Notes from the visit to the model-boat importer.

They want 30,000 radio sets a year for a small catamaran and its sister boats, as first fit and as spares. A set is a micro steering servo, a sealed receiver with speed controller, a battery plug and the leads between them. Water gets into these hulls, and dead electronics are their main complaint. The receiver may lie in bilge water; the servo sits higher, in damp air and spray.

The servo drops into the hull's tray: opening 23.5 x 12.7 mm, two fixing screws 28.5 mm apart needing 1.8 mm holes. It may be 36 mm long over its fixings, 18 mm deep below the tray and 13 mm high above it, without the horn. Their horns fit a 4 mm, 20-tooth spline with a 2 mm screw.

They ask for 0.11 N m stalled, 60° in 0.11 s unloaded, and 90° of travel each way. In normal sailing the rudder pulls up to 3.6 N on a 10 mm horn. Free play at the horn should stay under 2°.

The receiver's bay is 48 x 22 x 11 mm. Power is a 6.4 V LiFePO4 pack, 7.2 V when full, with a two-pin RCY plug at 2.5 mm pitch, good for 3 A. The boat's brushed motor runs at up to 2 A. When weed stops the propeller, steering and radio must stay alive.

Free lead lengths: at least 210 mm to the boat's motor, 90 mm from servo to receiver, 40 mm to the plug. The whole set should weigh under 25 g.

They will only talk at a works cost of about 6 dollars a set.

We are a normal toy and hobby electronics firm: toolroom, presses, plastics moulding, small turned and cut parts, a board line, wire preparation and assembly. Castings, sintered parts, springs, rubber, motors and fasteners come from the usual suppliers.

## Design

**What the rudder asks of a 23 mm case**

Stall is 0.11 N m, or 11 N on a 10 mm horn. Sailing takes 3.6 N x 10 mm = 0.036 N m, a third of that. Sixty degrees in 0.11 s is 545°/s, or 91 rpm. The tray leaves me a case of 23.0 x 12.3 mm, with 0.25 mm clear at each end and 0.2 mm at each side.

The largest cheap brushed motor that suits this width is 10 mm round with flats 8 mm apart, and 12 mm long. It gives 0.65 mN m stalled and 24,000 rpm free. A ratio of 257:1 brings the speed to 93 rpm. At 90% per mesh over four meshes, the torque is 0.65 x 257 x 0.66 = 110 mN m. On paper both targets are just reached, but the 90% is a guess, and the speed leaves out gear drag and starting.

Three stages would save a gear. Each would then step down 6.4:1, and at 6 mm centres with a 7-tooth pinion the last module falls from 0.4 to 0.23. The tooth stress at the output rises by half, so I keep four: 9:47 and 11:49 at module 0.2, 11:37 at 0.25, and 7:23 at 0.4.

The gears climb between two axes. From the motor's far flat to the rim of the largest wheel I need 4 + 5.6 + 6.0 + 5.0 = 20.6 mm, and at that height there are 20.8 mm between the end walls, one of which I thin to 0.8 mm beside the wheel. One more axis at 6 mm would not go through the tray. So gears 1 and 3 share a hardened 1 mm pin, and gear 2 runs freely on the 1.2 mm shaft of the position sensor, which turns with the output above it.

**Teeth that can be moulded**

The cost aim decides the gears. Four cut metal gears a set would be 120,000 a year, so I mould them. The last mesh carries 0.11 N m / 4.6 mm = 24 N. On a 3.1 mm face at module 0.4, with a form factor near 0.3, that is about 65 MPa on one tooth. This is too near the strength of plain acetal, so gear 3 is glass-filled nylon and the output gear glass-filled PBT. Gear 2 is acetal and gear 1 plain nylon, with 0.04 mm of extra backlash because nylon grows in a damp hull. By the same sum their own pinions see about 54 and 42 MPa at stall, near the strength of acetal and damp nylon. Both need a stronger grade, or a closer sum that clears them.

The motor's pinion is brass. Only 0.33 mm of metal is left between its bore and its roots, and a plastic press fit that thin would creep loose. It is turned from drawn pinion wire, so no teeth need cutting.

The cost aim also rules out a ball bearing at the output. A 4.1 mm journal runs in the top cover with 0.07 mm of play. The horn's 11 N and the mesh's 26 N make 37 N at most, over 4.1 x 1.05 mm, or under 9 MPa at stall. I keep to grease and plain plastic, but the wear of one glass-filled plastic on another is to be tested.

**A case that opens on both sides of the deck**

A tub with one lid would need the gear deck as a loose plate. I use three mouldings in glass-filled nylon, with seams at 5.8 and 15.8 mm above the base. The deck is part of the middle one, so one tool sets the three shafts' distances there. Motor and potentiometer go in from below, gears from above. Walls are mostly 1.0 mm with 0.6° of draft. Four 1 x 18 mm screws from below pass through two mouldings and reach 3.3 mm into the top cover, where they form their own thread.

The potentiometer has 200° of track. A lug on the output gear meets shoulders in the cover at 97° each way, so 194° is used. The 3° left at each end must cover the sensor's angular errors, a figure to get from its maker. At stall the lug bears with 0.11 N m / 3.85 mm = 29 N on 2.1 x 0.6 mm, or 23 MPa. The lug stands on the side of the gear that never meshes.

The servo board lies under the potentiometer and is soldered to its three pins. The ribbon leaves low in the end wall, where a tongue of the middle case closes a slot and squeezes the 1 mm cores by 0.2 mm. A light pull on the ribbon therefore stops at the wall and not at the solder.

**Keeping water out past seven wires**

A gasketed box would seal its lid but not seven separate conductors. I bond a two-part ABS box along a lap joint, stand it on its tail and fill it with polyurethane through the wire exit. The resin seals each lead over its length in the box. The price is that a faulty receiver is replaced, not repaired.

The box is 38.7 x 18.8 x 9.6 mm. Resin creeps up to 4.2 mm out along the leads, which makes 42.9 mm of stiff length. The board is 31.2 x 15.0 mm. It stands on four ledges and is keyed by two ribs near the tail, 1 mm out of line with each other, so it cannot go in turned round or upside down.

The controller must cut the propeller current back at 2.1 A, not at the program's present 2.3 A. With the servo stalled (0.65 A from the pack) and the radio (0.025 A), the plug carries 2.78 A at 6.4 V. The servo draws more from a flatter pack, and a limit of 2.3 A would take the plug past its 3 A below about 6.2 V. A self-resetting fuse feeds the motor bridge alone, and radio and steering are taken off ahead of it. The plug and its contacts are bought, and a moulded elastomer sleeve over its mouth wipes the pack's plug.

**Order of work**

1. The pinion is pressed onto the motor, then motor and potentiometer go into the middle case.
2. The servo board comes with its ribbon and wires on, and is soldered from below while the joints lie open. Its upper side is lacquered beforehand, with the potentiometer's three holes kept clear. The underside and the joints are lacquered after soldering, by brush, so that none runs into the motor or potentiometer.
3. The bottom cover closes, with a thin bead of sealant on its seam, round the screw holes and in the ribbon slot. It has two posts behind the potentiometer, which matter when the output gear is pressed onto the sensor's shaft.
4. Pin, gears and grease follow from above, then sealant on the upper seam and round its screw holes, the top cover and screws. What the screws press out is wiped flush. The same four screws open the servo for service.
5. The seven leads are soldered to the main board and both channels tested before the box is bonded and filled, as nothing can be reached afterwards.

**Check against the brief**

- Tray: met. The holes are 1.8 mm at 28.5 mm, and the servo is 32.2 mm over its tabs, 16.3 mm below the tray and 11.4 mm above (limits 36, 18 and 13).
- Horn: met, with a 4.0 mm, 20-tooth spline and a 1.7 mm pilot.
- Stall torque: not shown. It is 0.11 N m by calculation, without margin; to be tested, and a shortfall needs a stronger motor.
- Speed: not shown. The calculated 0.107 s for 60° unloaded leaves under 3% for drag and starting; to be tested, and the motor may have to be faster. At the sailing load the motor slows by about a third, so expect some 0.16 s.
- Travel: the mechanism gives 90° each way, with stops at 97°; to be tested once the firmware is written.
- Sailing load: a third of stall; motor heat and gear wear are to be tested.
- Free play under 2°: missed on many sets. I estimate 2.1° on average, with about six in ten over the limit. Closer bores would cure it, but I already ask for the closest that moulding holds. The output bearing and gear 3's bore must therefore be reamed after moulding, which adds an operation to the cost. The limits are still to be worked out, as less play there also lets the last two meshes bind sooner. In each of the first three meshes, 2 to 4 sets in a hundred may also run rough. Their backlash and centre limits must be worked out again.
- Bay: met, 42.9 x 18.8 x 9.6 mm with the resin on the leads, in 48 x 22 x 11 mm.
- Water: the box is to be tested under water, and the servo in spray. The servo has only grease at its shaft. That is my weakest point, and it stays open: spray reaches it, so the shaft needs a rubber seal, whose drag the motor must also carry. Close fits alone would let water in at the seams and ribbon slot. These are closed with a sealant that stays soft and is wiped flush, so that the servo still opens for service and fits its tray. The servo board and its joints are lacquered against what gets past the shaft, but the motor and potentiometer stay bare. Lacquer and sealant are free of silicone, as its vapour fouls the motor's brushes. The plug's wire end is open to bilge water and must be sealed as well.
- Supply and plug: the plug is the right type, but its 3 A isn't shown to suffice if the servo stalls with the propeller at its limit. At 5.0 V, with the pack empty, the sum is 2.1 + 0.83 + 0.025 = 2.96 A. That is only 1.5% inside the plug's 3 A, and the motor's 2 A is only 5% under the limit, so the limit's scatter and the servo's stalled current must still be measured.
- Boat motor at 2 A, and steering alive with a fouled propeller: provided for by the separate feed and, once set, the 2.1 A limit; to be tested once the firmware is written.
- Leads: met, about 240, 110 and 50 mm for 210, 90 and 40.
- Mass: about 22 g by estimate (servo 9, box 8, plug 1, leads 4); to be weighed.
- Cost: not costed, which must be done against the 6 dollars at 30,000 a year. Moulded gears, plain bearings, the shared sensor shaft and the bonded box serve it.

**Open points, not yet in the model that follows**

- Reaming, with its limits: holds up the servo's release.
- Backlash and centre limits of the first three meshes, and the strength of the pinions on gears 1 and 2: likewise.
- Sealant, lacquer and shaft seal: likewise.
- The 2.1 A limit and the plug's sealing: hold up the receiver's.

design.py (build123d, millimetres) builds the pieces and their assembly, and ends with product, the parts list, where each made piece names the folder of its shop programs. Its other words: bodies: what moves as one, the first standing still; joins: how the copies of a body hold; joints: a tree, each at 0 in the pose drawn; stops: copies that meet at the end of a range; couples: gears, screws, belts and cables; cables: drawn only; order: each copy with the way it comes from, and how far; show: about six seconds of the product at work; in_place: wound, tied or threaded where it sits; yearly: how many are made in a year; spec: the ratings, loads, sizes and flows of such a product; drives: what moves each axis; tools: tool points with their payload; tolerances: datums, sizes and fits that matter, by piece. Part 1 of 2:

FILE: design.py
"""Radio set of a small model boat: steering servo, sealed receiver and speed controller, battery plug and leads."""

import math

from build123d import *


UP = (Align.CENTER, Align.CENTER, Align.MIN)
DOWN = (Align.CENTER, Align.CENTER, Align.MAX)
WALL = 1.0
DRAFT = 0.6  # degrees
PLAY = 0.05  # a side, where one piece sits in another
GAP = 0.1  # takes up the scatter of a moulding or board
LEAD_IN = 0.15  # chamfer of bores, pins and lips

# Servo case: x runs from the cable end to the motor end, and the case is widest at its low seam
CASE_L, CASE_W, CASE_R = 23.0, 12.3, 0.4
LOW_SEAM, HIGH_SEAM, SHOULDER = 5.8, 15.8, 20.8
SLOPE_X, SLOPE_DROP, SLOPE_BLEND = 4.5, 0.7, 20.0
EDGE_R = 0.2
INSIDE_R = 0.3  # of the mouldings' inside corners
TOWER_D, LOBE_D, TOWER_TOP, WAIST_R = 11.8, 6.0, 24.6, 0.8
COLLAR_D, COLLAR_H = 5.4, 0.2
DIMPLE_D, SMALL_DIMPLE_D, SMALL_DIMPLE_X, DIMPLE_DEPTH = 1.6, 1.1, -1.4, 0.2
TAB_SPAN, TAB_W, TAB_T, TAB_Z, TAB_R = 32.2, 11.3, 1.7, 16.3, 0.9  # for the 23.5 x 12.7 tray of a 9 g servo
TAB_PITCH, TAB_HOLE, TAB_BLEND = 28.5, 1.8, 0.5
RECESS, RECESS_H = 2.7, 1.1
TONGUE_W = 4.6
PINCH_W, PINCH = 0.5, 0.2  # the tongue's ridge, which squeezes the ribbon by a fifth
LIP_T, LIP_H, LIP_CORNER = 0.45, 0.6, 3.0  # half-lap at both seams
DECK_Z, DECK_T = 14.0, 0.8  # underside and thickness of the gear deck
SCREW_D, SCREW_L, SCREW_HEAD, SCREW_HEAD_H = 1.0, 18.0, 1.9, 0.8
SCREW_X, SCREW_Y, SCREW_HOLE, SCREW_PILOT, BOSS_D = 10.1, 4.75, 1.2, 0.85, 2.6
TIP_ROOM = 0.5  # beyond a screw's point
RIB_T = 0.9
CORE_D, CORE_PITCH = 2.0, 7.6  # holes that thin the block between motor and potentiometer

# Gear train: 9:47, 11:49, 11:37 and 7:23 give 257:1
OUTPUT_X, SHAFT_GAP = -5.4, 6.0
PIN_X = OUTPUT_X + SHAFT_GAP
MESHES = [(0.2, 9, 47), (0.2, 11, 49), (0.25, 11, 37), (0.4, 7, 23)]  # module, pinion, wheel
MOTOR_X = PIN_X + MESHES[0][0] * sum(MESHES[0][1:]) / 2
BACKLASH, SWELL = 0.03, 0.04  # of each mesh, and more on gear 1's nylon wheel, which grows in a damp hull
# For each mesh: pressure angle, and in modules the pinion's shift (the wheel's is the opposite), the addenda of pinion and wheel,
# and the gap under their tips. Gear 2's wheel has long teeth, as its fine mesh takes the play of three bores
PROFILES = [(20, 0.5, 0.9, 1.05, 0.3), (20, 0.5, 0.95, 1.15, 0.25), (25, 0.6, 0.83, 1.2, 0.15), (25, 0.4, 0.85, 1.15, 0.15)]
FACE = [0.8, 1.0, 2.0, 3.1]  # of the wheels of gears 1 to 3 and the output gear
END_FLOAT, FACE_GAP, TIP_GAP = 0.15, 0.3, 0.15  # of each stack of gears, from wheel to wheel, and from tooth tips to the case
PAD_D, PAD_H = 2.6, 0.2  # thrust pads of gears 1 to 3, and the height of the first
GEAR_Z = [DECK_Z + DECK_T + PAD_H + sum(FACE[:k]) + k * FACE_GAP for k in range(len(FACE))]  # undersides
GEAR_TOP = [GEAR_Z[2], GEAR_Z[3], GEAR_Z[3] + FACE[3]]  # gear 3 stands on gear 1, and the output gear on gear 2
PIN_D, PIN_L, PIN_Z, PIN_SPARE = 1.0, 10.0, 13.8, 0.25  # ISO 8734 dowel, and room for its length's tolerance
# On the diameter. Ground core pins, sized after the first shots, form the bores
RUNNING, JOURNAL_PLAY, SEAT_PLAY, PIN_PLAY, PRESS = 0.03, 0.07, 0.04, 0.01, 0.01
# Limits of the gear train's fits, under and over the size, as close as moulding holds them
PIN_BORE_LIMITS, PIN_SEAT_LIMITS, PIN_SOCKET_LIMITS = [-0.02, 0.04], [-0.03, 0.03], [-0.05, 0.05]
SHAFT_BORE_LIMITS, LARGE_BORE_LIMITS, JOURNAL_LIMITS = [-0.025, 0.04], [-0.03, 0.045], [-0.04, 0.035]
CENTRE_ZONE, FACE_LIMIT = 0.095, 0.065  # of each shaft's seat, and of each face that sets an end float
CRUSH_D, CRUSH, CRUSH_ANGLE = 0.4, 0.05, 130  # ribs that press the sensor's shaft against its flat
SOCKET_SPARE = 0.4  # beyond the end of the sensor's shaft and of its flat
WEB, RIM_W, WEB_HUB_D, WEB_DRAFT = 1.3, 1.7, 3.2, 4  # what the pocket in a thick wheel leaves
GATE_CIRCLE, GATE_ANGLES, GATE_WELL_D, GATE_WELL = 4.8, (0, 120, 240), 1.3, 0.3  # the gears' pin gates, and the wells that hide their stubs
PINION_L, PINION_Z, PINION_CHAMFER = 1.4, 14.7, 0.1
SPLINE_D, SPLINE_TOP, SPLINE_R = 4.0, 27.7, 0.7  # 4 mm micro servo spline
SPLINE_TEETH, SPLINE_DEPTH, HORN_PILOT, HORN_DEPTH = 20, 0.2, 1.7, 4.3  # for a 2 mm horn screw
JOURNAL_D, HUB_D = 4.1, 5.0
TRAVEL, OVERTRAVEL = 90, 7  # the controller's range, and on from there to the stops
LUG_ANGLE, STOP_ANGLE, LUG_TRACK = 40, 25, 0.2  # the stop lug, its shoulders, and its track in the tower's ceiling

# Motor and potentiometer
MOTOR_D, MOTOR_FLATS, MOTOR_L, MOTOR_CAP = 10.0, 8.0, 12.0, 1.8
MOTOR_BOSS_D, MOTOR_BOSS_H, MOTOR_SHAFT, MOTOR_TAG_Y, MOTOR_TAG_L = 3.0, 0.6, 0.8, 2.0, 0.9
MOTOR_EDGE_R, MOTOR_REAR_D, MOTOR_REAR_H = 0.4, 2.4, 0.5
TAG_T, TAG_W = 0.3, 0.9  # solder tags
MOTOR_Z, PINION_BORE = DECK_Z - MOTOR_L, MOTOR_SHAFT - PRESS
PARTITION_X = MOTOR_X - MOTOR_FLATS / 2 - PLAY - RIB_T / 2
POT_D, POT_H, POT_FLAT, POT_SEAT_Z = 9.5, 3.6, 4.3, 10.7
POT_SHAFT, POT_SHAFT_FLAT, POT_FLAT_Z, POT_SHAFT_TOP, POT_RIVET_H = 1.2, 0.35, 20.1, 22.2, 0.4
POT_PIN_X, POT_PIN_PITCH, POT_PIN_D, POT_PIN_L = -3.6, 1.5, 0.6, 6.2
POST_W, POST_Y = 1.2, 4.25  # two posts of the bottom cover stand behind the potentiometer

# Servo board
BOARD_T = 0.8
SERVO_BOARD_X, SERVO_BOARD_W, SERVO_BOARD_NOTCH = (-10.3, 1.9), 9.9, (-8.6, 3.2)
SERVO_BOARD_Z, ROUTER_R = LOW_SEAM - GAP - BOARD_T, 0.5
LEDGE_X, LEDGE_Y = (-8.4, PARTITION_X), 4.2
RIBBON_PADS = [(-7.0, y) for y in (1.3, 0, -1.3)]  # ground, 5 V, pulse
POT_PADS = [(OUTPUT_X + POT_PIN_X, y) for y in (POT_PIN_PITCH, 0, -POT_PIN_PITCH)]  # ground, wiper, filtered 5 V
MOTOR_PADS = [(0.5, y) for y in (MOTOR_TAG_Y, -MOTOR_TAG_Y)]
WIRE_HOLE, POT_HOLE, INNER_BEND = 0.6, 0.8, 2.1

# Receiver box: its origin lies under the middle of the raised panel, and the nose points to -x
BOX_AT = Location((-1.9, -33.9, 0), (0, 0, -1.3))
BOX_L, BOX_W, BOX_H, BOX_R, BOX_EDGE_R, BOX_DRAFT = 34.8, 18.8, 9.6, 1.9, 1.1, 2.0
NOSE_L, TAIL_L, NOSE_Z, NOSE_TOP, NOSE_EDGE_R = 3.3, 0.6, 3.2, 8.4, 0.7
NOSE_R, STEP_BLEND = 1.2, 0.3  # the nose's corners, and the root of the raised panel
BOX_SEAM, LEDGE, RIM_R = 6.3, 0.4, 0.25
BOX_WALL, LAP_T, LAP_H = 1.1, 0.6, 0.6  # wall, and the lid's lip
LID_WALL = BOX_WALL + GAP + LAP_T  # from the tub's outside to the lid's inside
NOSE_X = -BOX_L / 2 - NOSE_L
EXIT_W, EXIT_FLOOR, EXIT_TOP = 12.6, NOSE_Z + WALL, NOSE_TOP - WALL
MAIN_BOARD_L, MAIN_BOARD_W, MAIN_BOARD_R, MAIN_BOARD_Z = 31.2, 15.0, 1.0, 5.4
BOX_RIB_X, BOX_RIB_W, BOX_RIB_Y = (-12.5, 9.0), 1.2, 6.8
LEDGES = [(x, side) for x in BOX_RIB_X for side in (-1, 1)]
KEYS, NOTCH_Y = [(13.0, -1), (12.0, 1)], 6.5  # ribs that key the board, by x and side, and the floor of its notches
SEAL_DEPTH = 2.4  # the leads run straight so far into the box
# The room that groups of the board's parts take in the resin: x, y and height above or below the board
BOARD_PARTS = [((-10.6, -6.5), (3.1, 6.1), 0.9), ((-6.6, 0.3), (-2.9, 6.7), 1.3), ((0.2, 11.1), (-6.0, 6.5), 1.1),
               ((-12.0, -3.7), (-6.6, 5.3), -2.6), ((-3.8, 11.3), (-6.6, 6.1), -2.1)]
CREEP = {"motor": 4.2, "ribbon": 1.8, "battery": 3.0}  # of the resin along each lead

# Leads, and where each leaves the resin (y, z)
POWER_D, RIBBON_D, TINNED_D, TINNED_L = 1.5, 1.0, 0.7, 2.8
INNER_D, RIBBON_TINNED_D = 0.6, 0.4
EXIT_Z = MAIN_BOARD_Z + BOARD_T / 2
HIGH, LOW = EXIT_Z + POWER_D / 2, EXIT_Z - POWER_D / 2
EXITS = {"motor red": (1.4, HIGH), "motor black": (1.4, LOW), "battery black": (-5.2, HIGH), "battery red": (-5.2, LOW),
         "ribbon red": (-1.5, HIGH), "ribbon yellow": (-2.5, HIGH), "ribbon brown": (-1.5, HIGH - RIBBON_D)}
LEAD_PAD_X = -13.9
RIBBON_Z = WALL + RIBBON_D / 2 + PLAY

# Battery plug, JST RCY, 2.5 mm pitch: x runs from its wire end to its mouth
PLUG_L, PLUG_W, PLUG_T, PLUG_TAIL_W, PLUG_TAPER = 17.8, 6.6, 4.1, 5.8, (0.7, 3.7)
PLUG_PITCH, PLUG_WAY, PLUG_WAY_Z, PLUG_WINDOW, PLUG_GROOVE = 2.5, 1.9, 0.6, (7.7, 10.6), 1.4
MOUTH_W, MOUTH_T, MOUTH_DEPTH = 5.4, 2.9, 9.0
PLUG_TAIL_DROP, PLUG_EDGE_R = 0.2, 0.25
PLUG_WINDOW_T, PLUG_KEY = 1.6, 0.6
CONTACT_X, CRIMP_L, CONTACT_PIN, CONTACT_PIN_L = 1.5, 5.5, 0.6, 8.0
TANG_X, TANG_L, TANG_W, TANG_H = 3.3, 1.9, 0.8, 0.4
SLEEVE_L, SLEEVE_W, SLEEVE_T = 5.5, 8.6, 5.9
SLEEVE_LIP, SLEEVE_WIPE, SLEEVE_GRIP = 0.8, 0.4, 0.3  # the lip wipes the battery's plug, and the bore is stretched
PLUG_YAW, PLUG_ROLL = 124, -35
PLUG_Z = (SLEEVE_W * math.sin(math.radians(-PLUG_ROLL)) + SLEEVE_T * math.cos(math.radians(PLUG_ROLL))) / 2
PLUG_AT = Pos(-67.6, -23.2, PLUG_Z) * Rot(0, 0, PLUG_YAW) * Rot(PLUG_ROLL, 0, 0)

SCREWS = [(sx * SCREW_X, sy * SCREW_Y) for sx in (-1, 1) for sy in (-1, 1)]


def level(z, down=False):
    """A sketch plane at that height, facing up or down."""
    return Plane((0, 0, z), x_dir=(1, 0, 0), z_dir=(0, 0, -1 if down else 1))


def lean(z):
    """How far the drafted case has drawn in at that height."""
    return abs(z - LOW_SEAM) * math.tan(math.radians(DRAFT))


def case_outline(z, inset=0.0, down=False):
    inset += lean(z)
    with BuildSketch(level(z, down)) as sketch:
        RectangleRounded(CASE_L - 2 * inset, CASE_W - 2 * inset, CASE_R)
    return sketch.sketch


def case_room(z, down=False):
    """The inside of the case, between its four screw bosses."""
    inset = WALL + lean(z)
    with BuildSketch(level(z, down)) as sketch:
        Rectangle(CASE_L - 2 * inset, CASE_W - 2 * inset)
        with Locations(*SCREWS):
            Circle(BOSS_D / 2, mode=Mode.SUBTRACT)
        fillet(sketch.vertices(), INSIDE_R)
    return sketch.sketch


def lip(z, play=0.0, down=False):
    """The four lips of a seam or, with play, their rebates."""
    outer, inner = WALL - LIP_T + lean(z) - play, WALL + lean(z) + 2 * play
    with BuildSketch(level(z, down)) as sketch:
        Rectangle(CASE_L - 2 * outer, CASE_W - 2 * outer)
        Rectangle(CASE_L - 2 * inner, CASE_W - 2 * inner, mode=Mode.SUBTRACT)
        with GridLocations(CASE_L, CASE_W, 2, 2):
            Rectangle(2 * (LIP_CORNER - play), 2 * (LIP_CORNER - play), mode=Mode.SUBTRACT)
    return sketch.sketch


def motor_outline(z, play=0.0, x=0.0):
    with BuildSketch(level(z)) as sketch:
        with Locations((x, 0)):
            Circle(MOTOR_D / 2 + play)
            Rectangle(MOTOR_FLATS + 2 * play, 2 * MOTOR_D, mode=Mode.INTERSECT)
    return sketch.sketch


def flatted(z, d, flat, x=0.0):
    """A circle with a flat on its +x side."""
    with BuildSketch(level(z)) as sketch:
        with Locations((x, 0)):
            Circle(d / 2)
        with Locations((x + flat, 0)):
            Rectangle(d, d, align=(Align.MIN, Align.CENTER), mode=Mode.SUBTRACT)
    return sketch.sketch


def sector(z, inner, outer, start, end, x=0.0):
    with BuildSketch(level(z)) as sketch:
        with BuildLine():
            small = CenterArc((x, 0), inner, start, end - start)
            large = CenterArc((x, 0), outer, start, end - start)
            Line(small @ 0, large @ 0)
            Line(small @ 1, large @ 1)
        make_face()
    return sketch.sketch


def polar(r, degrees):
    return r * math.cos(math.radians(degrees)), r * math.sin(math.radians(degrees))


def tip_radius(mesh, pinion):
    (module, small, large), (_, shift, small_tip, large_tip, _) = MESHES[mesh], PROFILES[mesh]
    return module * (small / 2 + shift + small_tip if pinion else large / 2 - shift + large_tip)


def gear_room(z, top, x, mesh, pinion=False):
    """A circle at z that, drawn in by the draft, still clears a gear's tips at the height top."""
    with BuildSketch(level(z)) as sketch:
        with Locations((x, 0)):
            Circle(tip_radius(mesh, pinion) + TIP_GAP + lean(top) - lean(z))
    return sketch.sketch


def teeth(z, mesh, pinion, toward):
    """The involute outline of a mesh's pinion or wheel. A wheel has a tooth, a pinion a gap, toward its mate."""
    module, count = MESHES[mesh][0], MESHES[mesh][1 if pinion else 2]
    degrees, shift, _, _, root_gap = PROFILES[mesh]
    shift, alpha, pitch = shift if pinion else -shift, math.radians(degrees), 360 / count
    base, tip = module * count / 2 * math.cos(alpha), tip_radius(mesh, pinion)
    root = module * (sum(MESHES[mesh][1:]) / 2 - root_gap) - tip_radius(mesh, not pinion)
    thinning = BACKLASH / 2 + (SWELL if mesh == 0 and not pinion else 0)
    thickness = math.pi / 2 + 2 * shift * math.tan(alpha) - thinning / module
    involute = lambda angle: math.tan(angle) - angle
    pressure = lambda r: math.acos(min(base / r, 1))
    half = lambda r: math.degrees(thickness / count + involute(alpha) - involute(pressure(r)))
    # The root is one full round, tangent to both flanks at the radius heel
    heel = root
    for _ in range(20):
        gap = math.radians(pitch / 2 - half(heel))
        heel = root / math.cos(gap) + heel * math.tan(gap) * math.tan((math.pi / 2 - pressure(heel) - gap) / 2)
    foot = max(base, heel)
    radii = [foot + (tip - foot) * (k / 4) ** 1.5 for k in range(5)]
    with BuildSketch(level(z)) as sketch:
        with BuildLine():
            for k in range(count):
                middle = toward + (k + pinion / 2) * pitch
                for side in (-1, 1):
                    Spline([polar(r, middle + side * half(r)) for r in radii])
                    if heel < base:
                        Line(polar(heel, middle + side * half(base)), polar(base, middle + side * half(base)))
                CenterArc((0, 0), tip, middle - half(tip), 2 * half(tip))
                ThreePointArc(polar(heel, middle + half(foot)), polar(root, middle + pitch / 2), polar(heel, middle + pitch - half(foot)))
        make_face()
    return sketch.sketch


def make_top_cover():
    ceiling, tower_ceiling, lobe_ceiling = SHOULDER - WALL, TOWER_TOP - WALL, GEAR_TOP[2] + END_FLOAT
    end = CASE_L / 2
    with BuildPart() as cover:
        extrude(case_outline(HIGH_SEAM), SHOULDER + WALL - HIGH_SEAM, taper=DRAFT)
        with BuildSketch(Plane.XZ) as slope:
            Polygon((-end, SHOULDER), (SLOPE_X, SHOULDER), (end, SHOULDER - SLOPE_DROP), (end, TOWER_TOP), (-end, TOWER_TOP), align=None)
            fillet(slope.vertices().sort_by_distance((SLOPE_X, SHOULDER, 0))[0], SLOPE_BLEND)
        extrude(amount=CASE_W, both=True, mode=Mode.SUBTRACT)
        fillet([e for e in cover.edges() if e.bounding_box().min.Z > ceiling and (e.bounding_box().size.X > PLAY or abs(e.center().X) > end - WALL)], EDGE_R)
        # Gear tower and the lobe over the gear pin
        with BuildSketch(level(ceiling)) as tower:
            with Locations((OUTPUT_X, 0)):
                Circle(TOWER_D / 2)
            with Locations((PIN_X, 0)):
                Circle(LOBE_D / 2)
            fillet([v for v in tower.vertices() if abs(v.Y) > WALL], WAIST_R)
        extrude(amount=TOWER_TOP - ceiling, taper=DRAFT)
        fillet(cover.faces().sort_by(Axis.Z)[-1].edges(), EDGE_R)
        with Locations((OUTPUT_X, 0, TOWER_TOP)):
            Cone(COLLAR_D / 2, COLLAR_D / 2 - COLLAR_H, COLLAR_H, align=UP)
        for x, d in ((PIN_X, DIMPLE_D), (SMALL_DIMPLE_X, SMALL_DIMPLE_D)):
            with Locations((x, 0, TOWER_TOP)):
                Cone(d / 2 - DIMPLE_DEPTH, d / 2, DIMPLE_DEPTH, align=DOWN, mode=Mode.SUBTRACT)
        # Mounting tabs
        with BuildPart() as tabs:
            with BuildSketch(level(TAB_Z)):
                RectangleRounded(TAB_SPAN, TAB_W, TAB_R)
            extrude(amount=TAB_T, taper=DRAFT)
            fillet(tabs.faces().sort_by(Axis.Z)[-1].edges(), EDGE_R)
            with Locations(level(TAB_Z + TAB_T)), GridLocations(TAB_PITCH, 0, 2, 1):
                CounterSinkHole(TAB_HOLE / 2, TAB_HOLE / 2 + GAP, counter_sink_angle=90)
        # Blends at the tabs' roots
        with BuildSketch(Plane.XZ):
            root = (end - lean(TAB_Z + TAB_T + TAB_BLEND), TAB_Z + TAB_T)
            with Locations(root):
                Rectangle(2 * TAB_BLEND, 2 * TAB_BLEND)
                with Locations((TAB_BLEND, TAB_BLEND)):
                    Circle(TAB_BLEND, mode=Mode.SUBTRACT)
            mirror(about=Plane.YZ)
        extrude(amount=TAB_W / 2 - EDGE_R - PLAY, both=True)
        # Gear room, whose ceiling follows the slope from just past gear 3
        with BuildPart(mode=Mode.SUBTRACT):
            extrude(case_room(HIGH_SEAM), ceiling - HIGH_SEAM, taper=DRAFT)
            for x, k in ((OUTPUT_X, 1), (PIN_X, 2)):
                top = GEAR_Z[k] + FACE[k] + FACE_GAP
                extrude(gear_room(HIGH_SEAM, top, x, k), top - HIGH_SEAM, taper=DRAFT)
            with BuildSketch(Plane.XZ):
                Polygon((SLOPE_X + WALL, ceiling), (end, ceiling - SLOPE_DROP), (end, ceiling), align=None)
            extrude(amount=CASE_W, both=True, mode=Mode.SUBTRACT)
            for x, pinion in ((OUTPUT_X, False), (PIN_X, True)):
                extrude(gear_room(HIGH_SEAM, GEAR_TOP[2], x, 3, pinion), tower_ceiling - HIGH_SEAM, taper=DRAFT)
            extrude(lip(HIGH_SEAM, PLAY), LIP_H + PLAY)
        # Boss over gear 3, and the stop lug's track between two shoulders
        with Locations((PIN_X, 0, lobe_ceiling)):
            Cone(PAD_D / 2 - LEAD_IN, PAD_D / 2, tower_ceiling - lobe_ceiling, align=UP)
        free, inner, shoulder_z = 180 - TRAVEL - OVERTRAVEL - LUG_ANGLE / 2, HUB_D / 2 + TIP_GAP, lobe_ceiling + GAP
        extrude(sector(tower_ceiling, inner, tip_radius(3, False) + GAP, free, 360 - free, OUTPUT_X), LUG_TRACK, mode=Mode.SUBTRACT)
        for start in (free - STOP_ANGLE, -free):
            extrude(sector(shoulder_z, inner, (TOWER_D - WALL) / 2, start, start + STOP_ANGLE, OUTPUT_X), tower_ceiling - shoulder_z + GAP)
        # Output bearing, pin socket and screw pilots, each with a lead-in
        with Locations(level(tower_ceiling, down=True)), Locations((OUTPUT_X, 0)):
            CounterSinkHole((JOURNAL_D + JOURNAL_PLAY) / 2, (JOURNAL_D + JOURNAL_PLAY) / 2 + LEAD_IN, counter_sink_angle=90)
        with Locations(level(lobe_ceiling, down=True)), Locations((PIN_X, 0)):
            CounterSinkHole((PIN_D + PIN_PLAY) / 2, PIN_D / 2 + LEAD_IN, PIN_Z + PIN_L + PIN_SPARE - lobe_ceiling, 90)
        with Locations(level(HIGH_SEAM, down=True)), Locations(*SCREWS):
            CounterSinkHole(SCREW_PILOT / 2, SCREW_HOLE / 2, RECESS_H + SCREW_L + TIP_ROOM - HIGH_SEAM, 90)
    return cover.part


def make_middle_case():
    deck_top = DECK_Z + DECK_T
    with BuildPart() as case:
        extrude(case_outline(LOW_SEAM), HIGH_SEAM - LOW_SEAM, taper=DRAFT)
        extrude(case_room(HIGH_SEAM, down=True), HIGH_SEAM - deck_top, taper=DRAFT, mode=Mode.SUBTRACT)
        # The room under the deck leaves a partition, two ribs over the board and the sensor's seat
        with BuildPart(mode=Mode.SUBTRACT):
            extrude(case_room(LOW_SEAM), DECK_Z - LOW_SEAM, taper=DRAFT)
            with BuildSketch(level(DECK_Z, down=True)):
                with Locations((PARTITION_X - lean(DECK_Z), 0)):
                    Rectangle(RIB_T + 2 * lean(DECK_Z), 2 * CASE_W)
            extrude(amount=DECK_Z - LOW_SEAM, taper=DRAFT, mode=Mode.SUBTRACT)
            for side in (-1, 1):
                with BuildSketch(level(POT_SEAT_Z, down=True)):
                    with Locations((LEDGE_X[0], side * (LEDGE_Y + WALL))):
                        Rectangle(RIB_T, 2 * WALL)
                extrude(amount=POT_SEAT_Z - LOW_SEAM, taper=DRAFT, mode=Mode.SUBTRACT)
            with Locations((PARTITION_X, 0, POT_SEAT_Z)):
                Box(CASE_L, CASE_W, DECK_Z, align=(Align.MAX, Align.CENTER, Align.MIN), mode=Mode.SUBTRACT)
        extrude(flatted(POT_SEAT_Z, POT_D + 2 * GAP, POT_FLAT + GAP, OUTPUT_X), DECK_Z - POT_SEAT_Z, taper=DRAFT, mode=Mode.SUBTRACT)
        with Locations(level(POT_SEAT_Z)), GridLocations(0, CORE_PITCH, 1, 2):
            Cone(CORE_D / 2, CORE_D / 2 - PLAY, DECK_Z - POT_SEAT_Z, align=UP, mode=Mode.SUBTRACT)
        extrude(motor_outline(LOW_SEAM, PLAY + lean(DECK_Z), MOTOR_X), DECK_Z - LOW_SEAM, taper=DRAFT, mode=Mode.SUBTRACT)
        # Lips, and the tongue that grips the ribbon
        extrude(lip(HIGH_SEAM), LIP_H)
        extrude(lip(LOW_SEAM, down=True), LIP_H)
        with BuildSketch(level(LOW_SEAM, down=True)):
            with Locations(((WALL - CASE_L) / 2, 0)):
                Rectangle(WALL, TONGUE_W)
        extrude(amount=LOW_SEAM - RIBBON_Z - RIBBON_D / 2, taper=DRAFT)
        with Locations(((WALL - CASE_L) / 2, 0, RIBBON_Z + RIBBON_D / 2)):
            Box(PINCH_W, 3 * RIBBON_D - GAP, PINCH, align=DOWN)
        # Room for gears 2 and 1, each round its thrust pad; gear 1's room trims the pad of gear 2
        for x, k in ((OUTPUT_X, 1), (PIN_X, 0)):
            extrude(gear_room(deck_top, deck_top, x, k), HIGH_SEAM + LIP_H - deck_top, taper=-DRAFT, mode=Mode.SUBTRACT)
            with Locations((x, 0, deck_top)):
                Cone(PAD_D / 2, PAD_D / 2 - PLAY, GEAR_Z[k] - deck_top, align=UP)
        # Holes of the three shafts
        with Locations((PIN_X, 0, GEAR_Z[0])):
            CounterSinkHole((PIN_D - PRESS) / 2, PIN_D / 2 + LEAD_IN, GEAR_Z[0] - PIN_Z, 90)
        for x, d in ((OUTPUT_X, POT_SHAFT + RUNNING), (MOTOR_X, MOTOR_BOSS_D + SEAT_PLAY)):
            with Locations(level(DECK_Z, down=True)), Locations((x, 0)):
                CounterSinkHole(d / 2, d / 2 + LEAD_IN, GEAR_Z[1] - DECK_Z, 90)
        with Locations(level(HIGH_SEAM)), Locations(*SCREWS):
            Hole(SCREW_HOLE / 2)
    return case.part


def make_bottom_cover():
    with BuildPart() as cover:
        extrude(case_outline(LOW_SEAM, down=True), LOW_SEAM, taper=DRAFT)
        fillet(cover.faces().sort_by(Axis.Z)[0].edges(), EDGE_R)
        # The room leaves ledges for the board, and corner blocks over the screw heads that back up the motor
        with BuildPart(mode=Mode.SUBTRACT) as room:
            extrude(case_room(LOW_SEAM, down=True), LOW_SEAM - WALL, taper=DRAFT)
            fillet(room.faces().sort_by(Axis.Z)[0].edges(), EDGE_R)
            with Locations(level(WALL)), GridLocations(CASE_L, CASE_W, 2, 2):
                Box(2 * (RECESS + WALL), 2 * (RECESS + WALL), MOTOR_Z - GAP - WALL, align=UP, mode=Mode.SUBTRACT)
            with BuildSketch(level(WALL)):
                with Locations(*[(x, side * (LEDGE_Y + WALL)) for x in LEDGE_X for side in (-1, 1)]):
                    Rectangle(RIB_T, 2 * WALL)
            extrude(amount=SERVO_BOARD_Z - WALL, taper=DRAFT, mode=Mode.SUBTRACT)
        extrude(motor_outline(MOTOR_Z - GAP, GAP, MOTOR_X), LOW_SEAM - MOTOR_Z + GAP, taper=-DRAFT, mode=Mode.SUBTRACT)
        extrude(lip(LOW_SEAM, PLAY, down=True), LIP_H + PLAY, mode=Mode.SUBTRACT)
        # Posts that pass through notches of the board and back up the potentiometer, each on a rib of the wall
        foot, outer = SERVO_BOARD_Z - GAP, CASE_W / 2 - WALL - GAP
        for z, top, y0, y1, width in ((WALL / 2, foot, POST_Y - GAP, outer + WALL / 2, POST_W + 2 * GAP), (foot, DECK_Z - POT_H - GAP, POST_Y, outer, POST_W)):
            with BuildSketch(level(z)):
                with Locations((OUTPUT_X, 0)), GridLocations(0, y0 + y1, 1, 2):
                    Rectangle(width, y1 - y0)
            extrude(amount=top - z, taper=DRAFT)
        # Slot for the tongue, and the ribbon's bed under it
        with BuildSketch(level(LOW_SEAM, down=True)):
            with Locations((-CASE_L / 2, 0)):
                Rectangle(3 * WALL, TONGUE_W + 2 * PLAY)
        extrude(amount=LOW_SEAM - RIBBON_Z - RIBBON_D / 2 + GAP, taper=DRAFT, mode=Mode.SUBTRACT)
        with Locations((-CASE_L / 2, 0, RIBBON_Z - RIBBON_D / 2)):
            Box(3 * WALL, 3 * RIBBON_D + 2 * PLAY, RIBBON_D, align=UP, mode=Mode.SUBTRACT)
        # Screw recesses
        with GridLocations(CASE_L, CASE_W, 2, 2):
            Box(2 * RECESS, 2 * RECESS, RECESS_H, align=UP, mode=Mode.SUBTRACT)
        with Locations(level(LOW_SEAM)), Locations(*SCREWS):
            Hole(SCREW_HOLE / 2)
    return cover.part


def web_pocket(k):
    """A ring in a wheel's underside, cored out to even its walls."""
    with BuildSketch() as ring:
        Circle(tip_radius(k, False) - RIM_W)
        Circle(WEB_HUB_D / 2, mode=Mode.SUBTRACT)
    return ring.sketch


def compound_gear(k, bore, cored=False):
    """The wheel of mesh k under the pinion of the next."""
    toward = 180 * (k == 2)
    with BuildPart() as gear:
        extrude(teeth(0, k, False, toward), FACE[k])
        extrude(teeth(FACE[k], k + 1, True, 180 * (k != 1)), GEAR_TOP[k] - GEAR_Z[k] - FACE[k])
        if cored:
            extrude(web_pocket(k), FACE[k] - WEB, taper=WEB_DRAFT, mode=Mode.SUBTRACT)
        else:
            with Locations(*[polar(GATE_CIRCLE / 2, angle) for angle in GATE_ANGLES]):
                Cone(GATE_WELL_D / 2, GATE_WELL_D / 2 - LEAD_IN, GATE_WELL, align=UP, mode=Mode.SUBTRACT)
        with Locations(level(0, down=True)):
            CounterSinkHole((bore + RUNNING) / 2, bore / 2 + LEAD_IN, counter_sink_angle=90)
    return gear.part


def make_gear_1():
    return compound_gear(0, PIN_D)


def make_gear_2():
    return compound_gear(1, POT_SHAFT)


def make_gear_3():
    return compound_gear(2, PIN_D, cored=True)


def make_output_gear():
    hub_top, spline_z, top = (z - GEAR_Z[3] for z in (TOWER_TOP - WALL - END_FLOAT, TOWER_TOP + COLLAR_H, SPLINE_TOP))
    with BuildPart() as gear:
        extrude(teeth(0, 3, False, 0), FACE[3])
        with Locations(level(FACE[3])):
            Cylinder(HUB_D / 2, hub_top - FACE[3], align=UP)
            Cylinder(JOURNAL_D / 2, spline_z - FACE[3], align=UP)
        # Stop lug, on the side that never meshes
        for inner, height in ((WEB_HUB_D / 2 - GAP, hub_top), (HUB_D / 2 + 2 * TIP_GAP, hub_top + LUG_TRACK)):
            extrude(sector(0, inner, tip_radius(3, False), 180 - LUG_ANGLE / 2, 180 + LUG_ANGLE / 2), height)
        extrude(web_pocket(3), FACE[3] - WEB, taper=WEB_DRAFT, mode=Mode.SUBTRACT)
        # Spline, whose rounded end leads the horn on
        with BuildPart():
            with BuildSketch(level(spline_z)):
                Polygon(*[polar(SPLINE_D / 2 - depth, (k + turn) * 360 / SPLINE_TEETH) for k in range(SPLINE_TEETH)
                          for turn, depth in ((-0.14, 0), (0.14, 0), (0.42, SPLINE_DEPTH), (0.58, SPLINE_DEPTH))], align=None)
            extrude(amount=top - spline_z)
            with BuildSketch(Plane.XZ):
                with Locations((SPLINE_D / 2 + PLAY - SPLINE_R, top + PLAY - SPLINE_R)):
                    Rectangle(2 * SPLINE_R, 2 * SPLINE_R, align=Align.MIN)
                    Circle(SPLINE_R, mode=Mode.SUBTRACT)
            revolve(axis=Axis.Z, mode=Mode.SUBTRACT)
        with Locations(level(top)):
            CounterSinkHole(HORN_PILOT / 2, HORN_PILOT / 2 + LEAD_IN, HORN_DEPTH, 90)
        # Socket with a flat and two crush ribs. It is deeper than the sensor's shaft, so the gear seats on gear 2 and the deck takes the thrust
        flat_z, floor = (z + SOCKET_SPARE - GEAR_Z[3] for z in (POT_FLAT_Z, POT_SHAFT_TOP))
        with Locations(level(0, down=True)):
            CounterSinkHole((POT_SHAFT + RUNNING) / 2, POT_SHAFT / 2 + LEAD_IN, flat_z, 90)
        extrude(flatted(0, POT_SHAFT + RUNNING, POT_SHAFT_FLAT), floor, mode=Mode.SUBTRACT)
        with Locations(*[(*polar((POT_SHAFT + CRUSH_D) / 2 - CRUSH, side * CRUSH_ANGLE), 2 * LEAD_IN) for side in (-1, 1)]):
            Cylinder(CRUSH_D / 2, floor, align=UP)
    return gear.part


def make_pinion():
    with BuildPart() as pinion:
        extrude(teeth(0, 0, True, 180), PINION_L)
        with Locations(level(0, down=True)):
            CounterSinkHole(PINION_BORE / 2, PINION_BORE / 2 + PINION_CHAMFER, counter_sink_angle=90)
    return pinion.part


def make_motor_can():
    """Origin in the middle of the front face, as for the cap and the rotor."""
    with BuildPart() as can:
        extrude(motor_outline(0), MOTOR_CAP - MOTOR_L)
        fillet(can.faces().sort_by(Axis.Z)[-1].edges(), MOTOR_EDGE_R)
        Cylinder(MOTOR_BOSS_D / 2, MOTOR_BOSS_H, align=UP)
        Hole((MOTOR_SHAFT + RUNNING) / 2)
    return can.part


def make_brush_cap():
    with BuildPart() as cap:
        extrude(motor_outline(-MOTOR_L), MOTOR_CAP)
        with Locations(level(-MOTOR_L)):
            Cylinder(MOTOR_REAR_D / 2, MOTOR_REAR_H, align=DOWN)
            with GridLocations(0, 2 * MOTOR_TAG_Y, 1, 2):
                Box(TAG_T, TAG_W, MOTOR_TAG_L, align=DOWN)
        with Locations(level(MOTOR_CAP - MOTOR_L)):
            Hole((MOTOR_SHAFT + RUNNING) / 2, MOTOR_CAP)
    return cap.part


def make_motor_rotor():
    with BuildPart() as rotor:
        with Locations(level(PINION_Z + PINION_L - DECK_Z)):
            Cylinder(MOTOR_SHAFT / 2, PINION_Z + PINION_L - MOTOR_Z - PLAY, align=DOWN)
        chamfer(rotor.faces().sort_by(Axis.Z)[-1].edges(), PINION_CHAMFER)
    return rotor.part


def make_sensor_body():
    """Origin in the middle of the face that lies against the deck, as for its shaft."""
    with BuildPart() as body:
        extrude(flatted(0, POT_D, POT_FLAT), -POT_H)
        chamfer(body.faces().sort_by(Axis.Z)[-1].edges(), 2 * LEAD_IN)
        Hole((POT_SHAFT + RUNNING) / 2)
        with Locations((POT_PIN_X, 0, -POT_H)), GridLocations(0, POT_PIN_PITCH, 1, 3):
            Cylinder(POT_PIN_D / 2, POT_PIN_L, align=DOWN)
        chamfer(body.edges().group_by(Axis.Z)[0], LEAD_IN)
    return body.part


def make_sensor_shaft():
    with BuildPart() as shaft:
        with Locations(level(-POT_H - PLAY)):
            Cylinder(POT_SHAFT, POT_RIVET_H, align=DOWN)
            Cylinder(POT_SHAFT / 2, POT_SHAFT_TOP - DECK_Z + POT_H + PLAY, align=UP)
        chamfer(shaft.faces().sort_by(Axis.Z)[-1].edges(), LEAD_IN)
        with Locations((POT_SHAFT_FLAT, 0, POT_FLAT_Z - DECK_Z)):
            Box(POT_SHAFT, POT_SHAFT, POT_SHAFT_TOP, align=(Align.MIN, Align.CENTER, Align.MIN), mode=Mode.SUBTRACT)
    return shaft.part


def make_gear_pin():
    with BuildPart() as pin:
        Cylinder(PIN_D / 2, PIN_L, align=UP)
        chamfer(pin.edges().filter_by(GeomType.CIRCLE), GAP)
    return pin.part


def make_case_screw():
    """Cross-recessed pan head."""
    with BuildPart() as screw:
        Cylinder(SCREW_HEAD / 2, SCREW_HEAD_H, align=UP)
        fillet(screw.faces().sort_by(Axis.Z)[-1].edges(), SCREW_HEAD_H / 2)
        Cylinder(SCREW_D / 2, SCREW_L, align=DOWN)
        chamfer(screw.faces().sort_by(Axis.Z)[0].edges(), SCREW_D / 3)
        with Locations(level(SCREW_HEAD_H)), PolarLocations(0, 2, angular_range=180):
            Box(SCREW_D, SCREW_D / 4, SCREW_HEAD_H / 2, align=DOWN, mode=Mode.SUBTRACT)
    return screw.part


def servo_board_corners():
    (x0, x1), (notch_x, notch_y), y = SERVO_BOARD_X, SERVO_BOARD_NOTCH, SERVO_BOARD_W / 2
    side, floor = POST_W / 2 + 3 * GAP, POST_Y - GAP
    post = [(OUTPUT_X + side, y), (OUTPUT_X + side, floor), (OUTPUT_X - side, floor), (OUTPUT_X - side, y)]
    half = [(x1, y), *post, (notch_x, y), (notch_x, notch_y), (x0, notch_y)]
    return half + [(x, -y) for x, y in reversed(half)]


def make_servo_board():
    with BuildPart() as board:
        with BuildSketch() as outline:
            Polygon(*servo_board_corners(), align=None)
            fillet([v for v in outline.vertices() if abs(v.X - OUTPUT_X) > 2 * POST_W or abs(v.Y) < POST_Y], ROUTER_R)
            for pads, d in ((RIBBON_PADS + MOTOR_PADS, WIRE_HOLE), (POT_PADS, POT_HOLE)):
                with Locations(*pads):
                    Circle(d / 2, mode=Mode.SUBTRACT)
        extrude(amount=BOARD_T)
    return board.part


def box_outline(z, inset=0.0, ends=False, down=False):
    """The tub's outline at the seam, with or without its nose and tail, drawn in by so much a side."""
    with BuildSketch(level(z, down)) as sketch:
        with Locations(((TAIL_L - NOSE_L) / 2 * ends, 0)):
            Rectangle(BOX_L + (NOSE_L + TAIL_L) * ends - 2 * inset, BOX_W - 2 * inset)
        for end, radius in ((0, NOSE_R if ends else BOX_R), (-1, BOX_R)):
            fillet(sketch.vertices().group_by(Axis.X)[end], max(radius - inset, ROUTER_R))
    return sketch.sketch


def wire_exit():
    with BuildSketch(Plane.YZ.offset(NOSE_X)) as sketch:
        with Locations((0, (EXIT_FLOOR + EXIT_TOP) / 2)):
            Rectangle(EXIT_W, EXIT_TOP - EXIT_FLOOR)
    return sketch.sketch


def box_ribs(places, width, outer, z, down=False, inner=BOX_RIB_Y):
    """Ribs at (x, side) that reach from under the board's edge out to y = outer."""
    with BuildSketch(level(z, down)) as sketch:
        with Locations(*[(x, side * (inner + outer) / 2) for x, side in places]):
            Rectangle(width, outer - inner)
    return sketch.sketch


def box_tier(inset, ends, to, radius):
    """One tier of a shell or of its room: from the seam up or down to a height, where its edge is rounded."""
    down = to < BOX_SEAM
    with BuildPart() as tier:
        extrude(box_outline(BOX_SEAM, inset, ends, down), abs(to - BOX_SEAM), taper=BOX_DRAFT)
        if radius:
            fillet(tier.faces().sort_by(Axis.Z)[0 if down else -1].edges(), radius)
    return tier.part


def tub_room():
    """The inside of the tub, with ledges under the board and keys in its notches."""
    with BuildPart() as room:
        add(box_tier(BOX_WALL, False, BOX_WALL, INSIDE_R))
        add(box_tier(BOX_WALL, True, EXIT_FLOOR, INSIDE_R))
        extrude(box_ribs(LEDGES + KEYS, BOX_RIB_W, (BOX_W - WALL) / 2, WALL / 2), MAIN_BOARD_Z - WALL / 2, taper=DRAFT, mode=Mode.SUBTRACT)
        extrude(box_ribs(KEYS, BOX_RIB_W - 2 * GAP, MAIN_BOARD_W / 2, MAIN_BOARD_Z, inner=BOX_RIB_Y + GAP), BOARD_T, mode=Mode.SUBTRACT)
    return room.part


def lid_room():
    """The inside of the lid and of its lip, with the ribs that keep the board down until the resin has set."""
    root = BOX_H - BOX_WALL + GAP
    with BuildPart() as room:
        extrude(box_outline(BOX_SEAM, LID_WALL, True, down=True), LAP_H)
        add(box_tier(LID_WALL, False, BOX_H - BOX_WALL, INSIDE_R))
        add(box_tier(LID_WALL, True, EXIT_TOP, 0))
        extrude(box_ribs(LEDGES, BOX_RIB_W, BOX_W / 2 - BOX_WALL - LAP_T / 2, root, down=True), root - MAIN_BOARD_Z - BOARD_T - GAP, taper=DRAFT, mode=Mode.SUBTRACT)
    return room.part


def make_box_tub():
    with BuildPart() as tub:
        add(box_tier(0, False, 0, BOX_EDGE_R))
        add(box_tier(0, True, NOSE_Z, NOSE_EDGE_R))
        fillet(tub.faces().sort_by(Axis.Z)[-1].edges(), RIM_R)
        add(tub_room(), mode=Mode.SUBTRACT)
        extrude(wire_exit(), SEAL_DEPTH, mode=Mode.SUBTRACT)
    return tub.part


def make_box_lid():
    with BuildPart() as lid:
        add(box_tier(LEDGE, False, BOX_H, BOX_EDGE_R))
        add(box_tier(LEDGE, True, NOSE_TOP, NOSE_EDGE_R))
        # Blend at the foot of the raised panel
        with BuildSketch(Plane.XZ):
            with Locations((LEDGE - BOX_L / 2 + (NOSE_TOP - BOX_SEAM) * math.tan(math.radians(BOX_DRAFT)) + GAP, NOSE_TOP)):
                Rectangle(2 * STEP_BLEND, 2 * STEP_BLEND)
                with Locations((-STEP_BLEND, STEP_BLEND)):
                    Circle(STEP_BLEND, mode=Mode.SUBTRACT)
        extrude(amount=BOX_W / 2 - BOX_R, both=True)
        # Lip, with a lead-in
        extrude(box_outline(BOX_SEAM, BOX_WALL + GAP, True, down=True), LAP_H, taper=BOX_DRAFT)
        chamfer(lid.faces().sort_by(Axis.Z)[0].edges(), LEAD_IN)
        add(lid_room(), mode=Mode.SUBTRACT)
        extrude(wire_exit(), SEAL_DEPTH, mode=Mode.SUBTRACT)
    return lid.part


def main_board_corners():
    """Corners with their radii, anticlockwise: a rectangle with a notch for each key."""
    x, y, half = MAIN_BOARD_L / 2, MAIN_BOARD_W / 2, BOX_RIB_W / 2
    corners = []
    for at, side in KEYS:
        floor = side * NOTCH_Y
        corners += [(side * x, side * y, MAIN_BOARD_R), (at + side * half, side * y, 0), (at + side * half, floor, ROUTER_R),
                    (at - side * half, floor, ROUTER_R), (at - side * half, side * y, 0), (-side * x, side * y, MAIN_BOARD_R)]
    return corners


def make_main_board():
    with BuildPart() as board:
        with BuildSketch() as outline:
            Polygon(*[(x, y) for x, y, _ in main_board_corners()], align=None)
            for x, y, radius in main_board_corners():
                if radius:
                    fillet(outline.vertices().sort_by_distance((x, y, 0))[0], radius)
        extrude(amount=BOARD_T)
    return board.part


def core_way(core):
    """A core's diameters, covered and bare, and its points: on its pad, at the board's edge, and out through the resin."""
    (y, z), lead = EXITS[core], core.split()[0]
    d, bare = (RIBBON_D, RIBBON_TINNED_D) if lead == "ribbon" else (POWER_D, TINNED_D)
    on_board = EXIT_Z + math.copysign(BOARD_T + bare, z - EXIT_Z) / 2
    return d, bare, [(LEAD_PAD_X, y, on_board), (-GAP - MAIN_BOARD_L / 2, y, on_board), (NOSE_X + SEAL_DEPTH, y, z), (NOSE_X - CREEP[lead], y, z)]


def make_potting():
    """Poured in at the wire exit: it fills the box round the board, and creeps out along the leads."""
    with BuildPart() as resin:
        add(tub_room())
        split(bisect_by=level(BOX_SEAM - LAP_H), keep=Keep.BOTTOM)
        add(lid_room())
        extrude(wire_exit(), SEAL_DEPTH)
        for lead, length in CREEP.items():
            with BuildSketch(Plane.YZ.offset(NOSE_X)):
                for core in (core for core in EXITS if core.startswith(lead)):
                    with Locations(EXITS[core]):
                        Circle(core_way(core)[0] / 2 + GAP)
            extrude(amount=-length)
        with Locations(level(MAIN_BOARD_Z)):
            Box(MAIN_BOARD_L, MAIN_BOARD_W, BOARD_T, align=UP, mode=Mode.SUBTRACT)
        for (x0, x1), (y0, y1), height in BOARD_PARTS:
            with Locations(((x0 + x1) / 2, (y0 + y1) / 2, EXIT_Z + height / 2)):
                Box(x1 - x0, y1 - y0, abs(height) + BOARD_T, mode=Mode.SUBTRACT)
        for d, _, way in map(core_way, EXITS):
            for x, y, z in way:
                with BuildSketch(Plane.YZ.offset(x)):
                    with Locations((y, z)):
                        Circle((d + PLAY) / 2)
            loft(ruled=True, mode=Mode.SUBTRACT)
    return resin.part


def make_plug_housing():
    with BuildPart() as plug:
        with BuildSketch():
            half = [(0, PLUG_TAIL_W / 2), (PLUG_TAPER[0], PLUG_TAIL_W / 2), (PLUG_TAPER[1], PLUG_W / 2), (PLUG_L, PLUG_W / 2)]
            Polygon(*[(x, -y) for x, y in half], *reversed(half), align=None)
        extrude(amount=PLUG_T / 2, both=True)
        fillet([e for e in plug.edges().filter_by(Axis.X) if e.center().X > PLUG_TAPER[1]], PLUG_EDGE_R)
        # The back slopes down to the wire end
        with BuildSketch(Plane.XZ):
            low = PLUG_T / 2 - PLUG_TAIL_DROP
            Polygon((0, PLUG_T / 2), (0, low), (PLUG_TAPER[0], low), (PLUG_TAPER[1], PLUG_T / 2), align=None)
        extrude(amount=PLUG_W, both=True, mode=Mode.SUBTRACT)
        with Locations((PLUG_L, 0, 0)):
            Box(2 * MOUTH_DEPTH, MOUTH_W, MOUTH_T, mode=Mode.SUBTRACT)
        # Polarising key and the latch windows in the sides
        with Locations((PLUG_L, (MOUTH_W - PLUG_KEY) / 2, (MOUTH_T - PLUG_KEY) / 2)):
            Box(MOUTH_DEPTH, PLUG_KEY, PLUG_KEY, align=(Align.MAX, Align.CENTER, Align.CENTER))
        with Locations((sum(PLUG_WINDOW) / 2, 0, 0)), GridLocations(0, PLUG_W, 1, 2):
            Box(PLUG_WINDOW[1] - PLUG_WINDOW[0], PLUG_W - MOUTH_W, PLUG_WINDOW_T, mode=Mode.SUBTRACT)
        with Locations((0, 0, -PLUG_T / 2)):
            Box(2 * PLUG_TAPER[1], PLUG_GROOVE, PLUG_GROOVE, mode=Mode.SUBTRACT)
        # Ways of the two contacts, each with a window for its tang
        with Locations((0, 0, PLUG_WAY_Z)), GridLocations(0, PLUG_PITCH, 1, 2):
            Box(2 * (CONTACT_X + CRIMP_L), PLUG_WAY, PLUG_WAY, mode=Mode.SUBTRACT)
            with Locations((0, 0, -PLUG_WAY_Z)):
                Box(2 * PLUG_L, CONTACT_PIN + PLAY, CONTACT_PIN + PLAY, mode=Mode.SUBTRACT)
            with Locations((CONTACT_X + TANG_X + TANG_L / 2, 0, 0)):
                Box(TANG_L + 2 * PLAY, TANG_W + 2 * PLAY, PLUG_T, align=DOWN, mode=Mode.SUBTRACT)
    return plug.part


def make_plug_contact():
    """Crimp barrel, locking tang, and the pin in the middle of the mouth's height; origin at the wire end."""
    side = PLUG_WAY - PLAY
    with BuildPart() as contact:
        Box(CRIMP_L, side, side, align=(Align.MIN, Align.CENTER, Align.CENTER))
        with Locations((0, 0, -PLUG_WAY_Z)):
            Box(CRIMP_L + CONTACT_PIN_L, CONTACT_PIN, CONTACT_PIN, align=(Align.MIN, Align.CENTER, Align.CENTER))
        chamfer(contact.faces().sort_by(Axis.X)[-1].edges(), LEAD_IN)
        with BuildSketch(Plane.XZ):
            Polygon((TANG_X, -side / 2), (TANG_X, -side / 2 - TANG_H), (TANG_X + TANG_L, -side / 2), align=None)
        extrude(amount=TANG_W / 2, both=True)
        with Locations(Plane.YZ.reverse()):
            Hole((POWER_D + PLAY) / 2, CRIMP_L / 2)
    return contact.part


def make_plug_sleeve():
    """Stands on its lip, open end up."""
    with BuildPart() as sleeve:
        with BuildSketch():
            RectangleRounded(SLEEVE_W, SLEEVE_T, GAP)
        extrude(amount=SLEEVE_L, taper=DRAFT)
        with Locations(level(SLEEVE_LIP)):
            Box(PLUG_W - SLEEVE_GRIP, PLUG_T - SLEEVE_GRIP, SLEEVE_L, align=UP, mode=Mode.SUBTRACT)
        chamfer(sleeve.faces().sort_by(Axis.Z)[-1].inner_wires()[0].edges(), SLEEVE_GRIP)
        Box(MOUTH_W - SLEEVE_WIPE, MOUTH_T - SLEEVE_WIPE, SLEEVE_L, align=UP, mode=Mode.SUBTRACT)
    return sleeve.part


MOTOR_WAY = [(-32.7, -33.5, 6.8), (-38.5, -35.0, 7.2), (-50.9, -36.4, 7.4), (-64.3, -37.0, 5.4), (-73.3, -38.4, 4.2), (-81.8, -41.6, 4.4),
             (-84.5, -43.4, 4.8), (-85.1, -45.3, 5.2), (-84.0, -47.2, 5.6), (-81.3, -48.3, 6.0), (-72.7, -48.6, 6.4), (-64.5, -48.8, 6.0),
             (-52.4, -48.5, 5.6), (-46.7, -48.4, 5.5), (-43.1, -46.8, 5.4), (-41.9, -43.9, 5.3), (-43.3, -41.4, 5.2), (-47.2, -40.4, 5.2),
             (-58.1, -40.4, 5.2), (-70.0, -40.4, 4.8), (-76.0, -41.1, 4.2), (-78.5, -42.7, 3.6), (-78.5, -44.7, 3.0), (-75.5, -46.4, 2.5),
             (-65.6, -48.6, 2.3), (-53.2, -51.4, 2.3), (-44.9, -52.8, 2.3), (-41.9, -52.9, 2.3), (-40.4, -51.6, 2.3), (-41.4, -49.8, 2.3),
             (-45.2, -47.4, 2.3)]
MOTOR_RED_END = [(-54.5, -42.4, 1.5), (-65.1, -36.9, 0.9), (-74.9, -32.2, 0.8), (-83.0, -28.3, 0.8)]
MOTOR_BLACK_END = [(-54.7, -43.7, 0.8), (-65.2, -39.1, 0.8), (-73.9, -35.3, 0.8), (-80.6, -32.0, 0.8)]
BATTERY_BLACK_WAY = [(-31.8, -39.9, 5.8), (-37.8, -39.3, 4.8), (-46.8, -36.5, 4.0), (-53.3, -33.6, 3.8), (-60.3, -30.0, 4.5)]
BATTERY_RED_WAY = [(-31.9, -40.1, 4.4), (-38.0, -39.6, 3.3), (-47.1, -37.2, 2.6), (-53.5, -34.5, 2.6), (-61.4, -30.1, 3.1)]

# Middle core of the ribbon, and the way across it from brown to yellow
RIBBON_WAY = [((-17.2, -2.4, 1.0), (0, -1, 0)), ((-25.2, -4.3, 0.6), (0, -1, 0)), ((-33.1, -5.8, 0.6), (0, -1, 0)), ((-40.9, -7.1, 0.6), (0, -1, 0)),
              ((-48.5, -8.4, 0.6), (0, -1, 0)), ((-52.8, -8.7, 1.2), (0, -1, 0)), ((-55.0, -8.0, 3.6), (1, -2, 0)), ((-54.7, -7.0, 7.5), (2, -1, 0)),
              ((-53.6, -8.1, 11.4), (1, 0, 0)), ((-52.8, -12.5, 12.5), (1, 0, 0)), ((-52.9, -17.6, 10.2), (1, 0, 0)), ((-53.1, -22.6, 6.8), (3, 0, 1)),
              ((-52.7, -26.5, 4.6), (1, 0, 1)), ((-50.9, -30.0, 3.6), (1, 0, 2)), ((-46.5, -32.9, 3.3), (0, -1, 2)), ((-37.9, -36.0, 4.0), (0, -1, 2)),
              ((-31.8, -36.7, 5.0), (0, -1, 1))]
SHADES = {"red": "#d8261c plastic", "black": "black plastic", "brown": "#4a2420 plastic", "yellow": "#f0a030 plastic", "tinned": "tin"}


def cable(d, shade, way):
    """way: points, or pairs of a point and a direction; a bare point takes its direction from its neighbours."""
    points = [Vector(p[0] if isinstance(p, list) else p) for p in way]
    through = []
    for k, (entry, point) in enumerate(zip(way, points)):
        steps = [b - a for a, b in zip(points[max(k - 1, 0):k + 1], points[max(k - 1, 0) + 1:k + 2])]
        heading = Vector(entry[1]) if isinstance(entry, list) else sum((s / s.length ** 2 for s in steps), Vector())
        through.append(["frame", [round(v, 2) for v in point], [round(v, 3) for v in heading.normalized()]])
    return {"d": d, "finish": SHADES[shade], "through": through}


def along_x(place, point, sense):
    """A point of the box or plug, heading along its x."""
    return [(place * Pos(point)).position, Plane(place).x_dir * sense]


def out_of_box(core):
    return [along_x(BOX_AT, point, -1) for point in core_way(core)[2][1:]]


def stripped_end(core):
    _, bare, way = core_way(core)
    return cable(bare, "tinned", [along_x(BOX_AT, point, -1) for point in way[:2]])


def motor_lead(shade, drop, end):
    tip = Vector(end[-1]) + (Vector(end[-1]) - Vector(end[-2])).normalized() * TINNED_L
    return [cable(POWER_D, shade, out_of_box("motor " + shade) + [(x, y, z - drop) for x, y, z in MOTOR_WAY] + end), cable(TINNED_D, "tinned", [end[-1], tip])]


def battery_lead(shade, way, side):
    into_plug = [along_x(PLUG_AT, (x, side * PLUG_PITCH / 2, PLUG_WAY_Z), 1) for x in (0, CONTACT_X + CRIMP_L / 2)]
    return cable(POWER_D, shade, out_of_box("battery " + shade) + way + into_plug)


def ribbon_core(shade, side, pad):
    y, bend = -side * RIBBON_D, SERVO_BOARD_Z - RIBBON_Z
    outside = [Vector(p) + Vector(across).normalized() * side * RIBBON_D for p, across in reversed(RIBBON_WAY)]
    inside = [[(-CASE_L / 2 - LEAD_IN, y, RIBBON_Z), (1, 0, 0)], [(pad[0] - bend, y, RIBBON_Z), (1, 0, 0)], [(*pad, SERVO_BOARD_Z), (0, 0, 1)]]
    return cable(RIBBON_D, shade, out_of_box("ribbon " + shade) + outside + inside)


def motor_wire(shade, pad):
    z = MOTOR_Z - MOTOR_TAG_L / 2 - GAP
    down = [[(*pad, height), (0, 0, -1)] for height in (SERVO_BOARD_Z, z + INNER_BEND)]
    return cable(INNER_D, shade, down + [[(x, pad[1], z), (1, 0, 0)] for x in (pad[0] + INNER_BEND, MOTOR_X - TAG_T / 2)])


if __name__ == "__main__":
    screw, contact = make_case_screw(), make_plug_contact()
    assembly = Compound(children=[
        Location((0, 0, 0)) * make_middle_case(),  # Middle case-1
        Location((0, 0, 0)) * make_top_cover(),  # Top cover-1
        Location((0, 0, 0)) * make_bottom_cover(),  # Bottom cover-1
        *[Location((x, y, RECESS_H), (180, 0, 0)) * screw for x, y in SCREWS],  # Case screw
        Location((MOTOR_X, 0, DECK_Z)) * make_motor_can(),  # Motor can-1
        Location((MOTOR_X, 0, DECK_Z)) * make_brush_cap(),  # Motor brush cap-1
        Location((MOTOR_X, 0, DECK_Z)) * make_motor_rotor(),  # Motor rotor-1
        Location((MOTOR_X, 0, PINION_Z)) * make_pinion(),  # Pinion-1
        Location((OUTPUT_X, 0, DECK_Z)) * make_sensor_body(),  # Potentiometer body-1
        Location((OUTPUT_X, 0, DECK_Z)) * make_sensor_shaft(),  # Potentiometer shaft-1
        Location((PIN_X, 0, PIN_Z)) * make_gear_pin(),  # Gear pin-1
        Location((PIN_X, 0, GEAR_Z[0])) * make_gear_1(),  # First gear-1
        Location((OUTPUT_X, 0, GEAR_Z[1])) * make_gear_2(),  # Second gear-1
        Location((PIN_X, 0, GEAR_Z[2])) * make_gear_3(),  # Third gear-1
        Location((OUTPUT_X, 0, GEAR_Z[3])) * make_output_gear(),  # Output gear-1
        Location((0, 0, SERVO_BOARD_Z)) * make_servo_board(),  # Servo board-1
        BOX_AT * make_box_tub(),  # Box tub-1
        BOX_AT * Location((0, 0, MAIN_BOARD_Z)) * make_main_board(),  # Main board-1
        BOX_AT * make_box_lid(),  # Box lid-1
        BOX_AT * make_potting(),  # Potting-1
        PLUG_AT * make_plug_housing(),  # Plug housing-1
        *[PLUG_AT * Location((CONTACT_X, side * PLUG_PITCH / 2, PLUG_WAY_Z)) * contact for side in (-1, 1)],  # Plug contact
        PLUG_AT * Plane((PLUG_L + SLEEVE_LIP, 0, 0), x_dir=(0, 1, 0), z_dir=(-1, 0, 0)).location * make_plug_sleeve(),  # Plug sleeve-1
    ])

MOTOR = "brushed DC motor 10 x 8 x 12 mm, 4.8 V 0.7 A stalled, 0.65 mN m, 24000 rpm"
SENSOR = "servo potentiometer 5 kOhm, 9.5 mm, 200 degrees, with board pins"
CASE = {"material": "PA6-GF30", "finish": "#1c1c1e plastic"}
STAGES = [("third gear", "steering", "Third gear-1", "Output gear-1"), ("second gear", "third gear", "Second gear-1", "Third gear-1"),
          ("first gear", "second gear", "First gear-1", "Second gear-1"), ("motor", "first gear", "Pinion-1", "First gear-1")]
STALL = 0.11  # N m at the output
THRUST_R, HUB_FACE_R = PAD_D / 2 - 3 * LEAD_IN, HUB_D / 2 - GAP  # where the thrust faces are gauged


def round_fit(z, d, limits, x=0):
    return {"at": [x, 0, z], "d": d, "size": limits}


def shaft_seat(x, z, d, limits):
    return {**round_fit(z, d, limits, x), "position": CENTRE_ZONE}


def close_faces(*points):
    return [{"at": list(point), "place": FACE_LIMIT} for point in points]


def gear_limits(k, shaft, limits):
    return {"features": [round_fit(FACE[k], shaft + RUNNING, limits), *close_faces((0, THRUST_R, 0), (0, THRUST_R, GEAR_TOP[k] - GEAR_Z[k]))]}


product = {
    "name": "Receiver, speed controller and steering servo set for a model boat",
    "yearly": 30000,
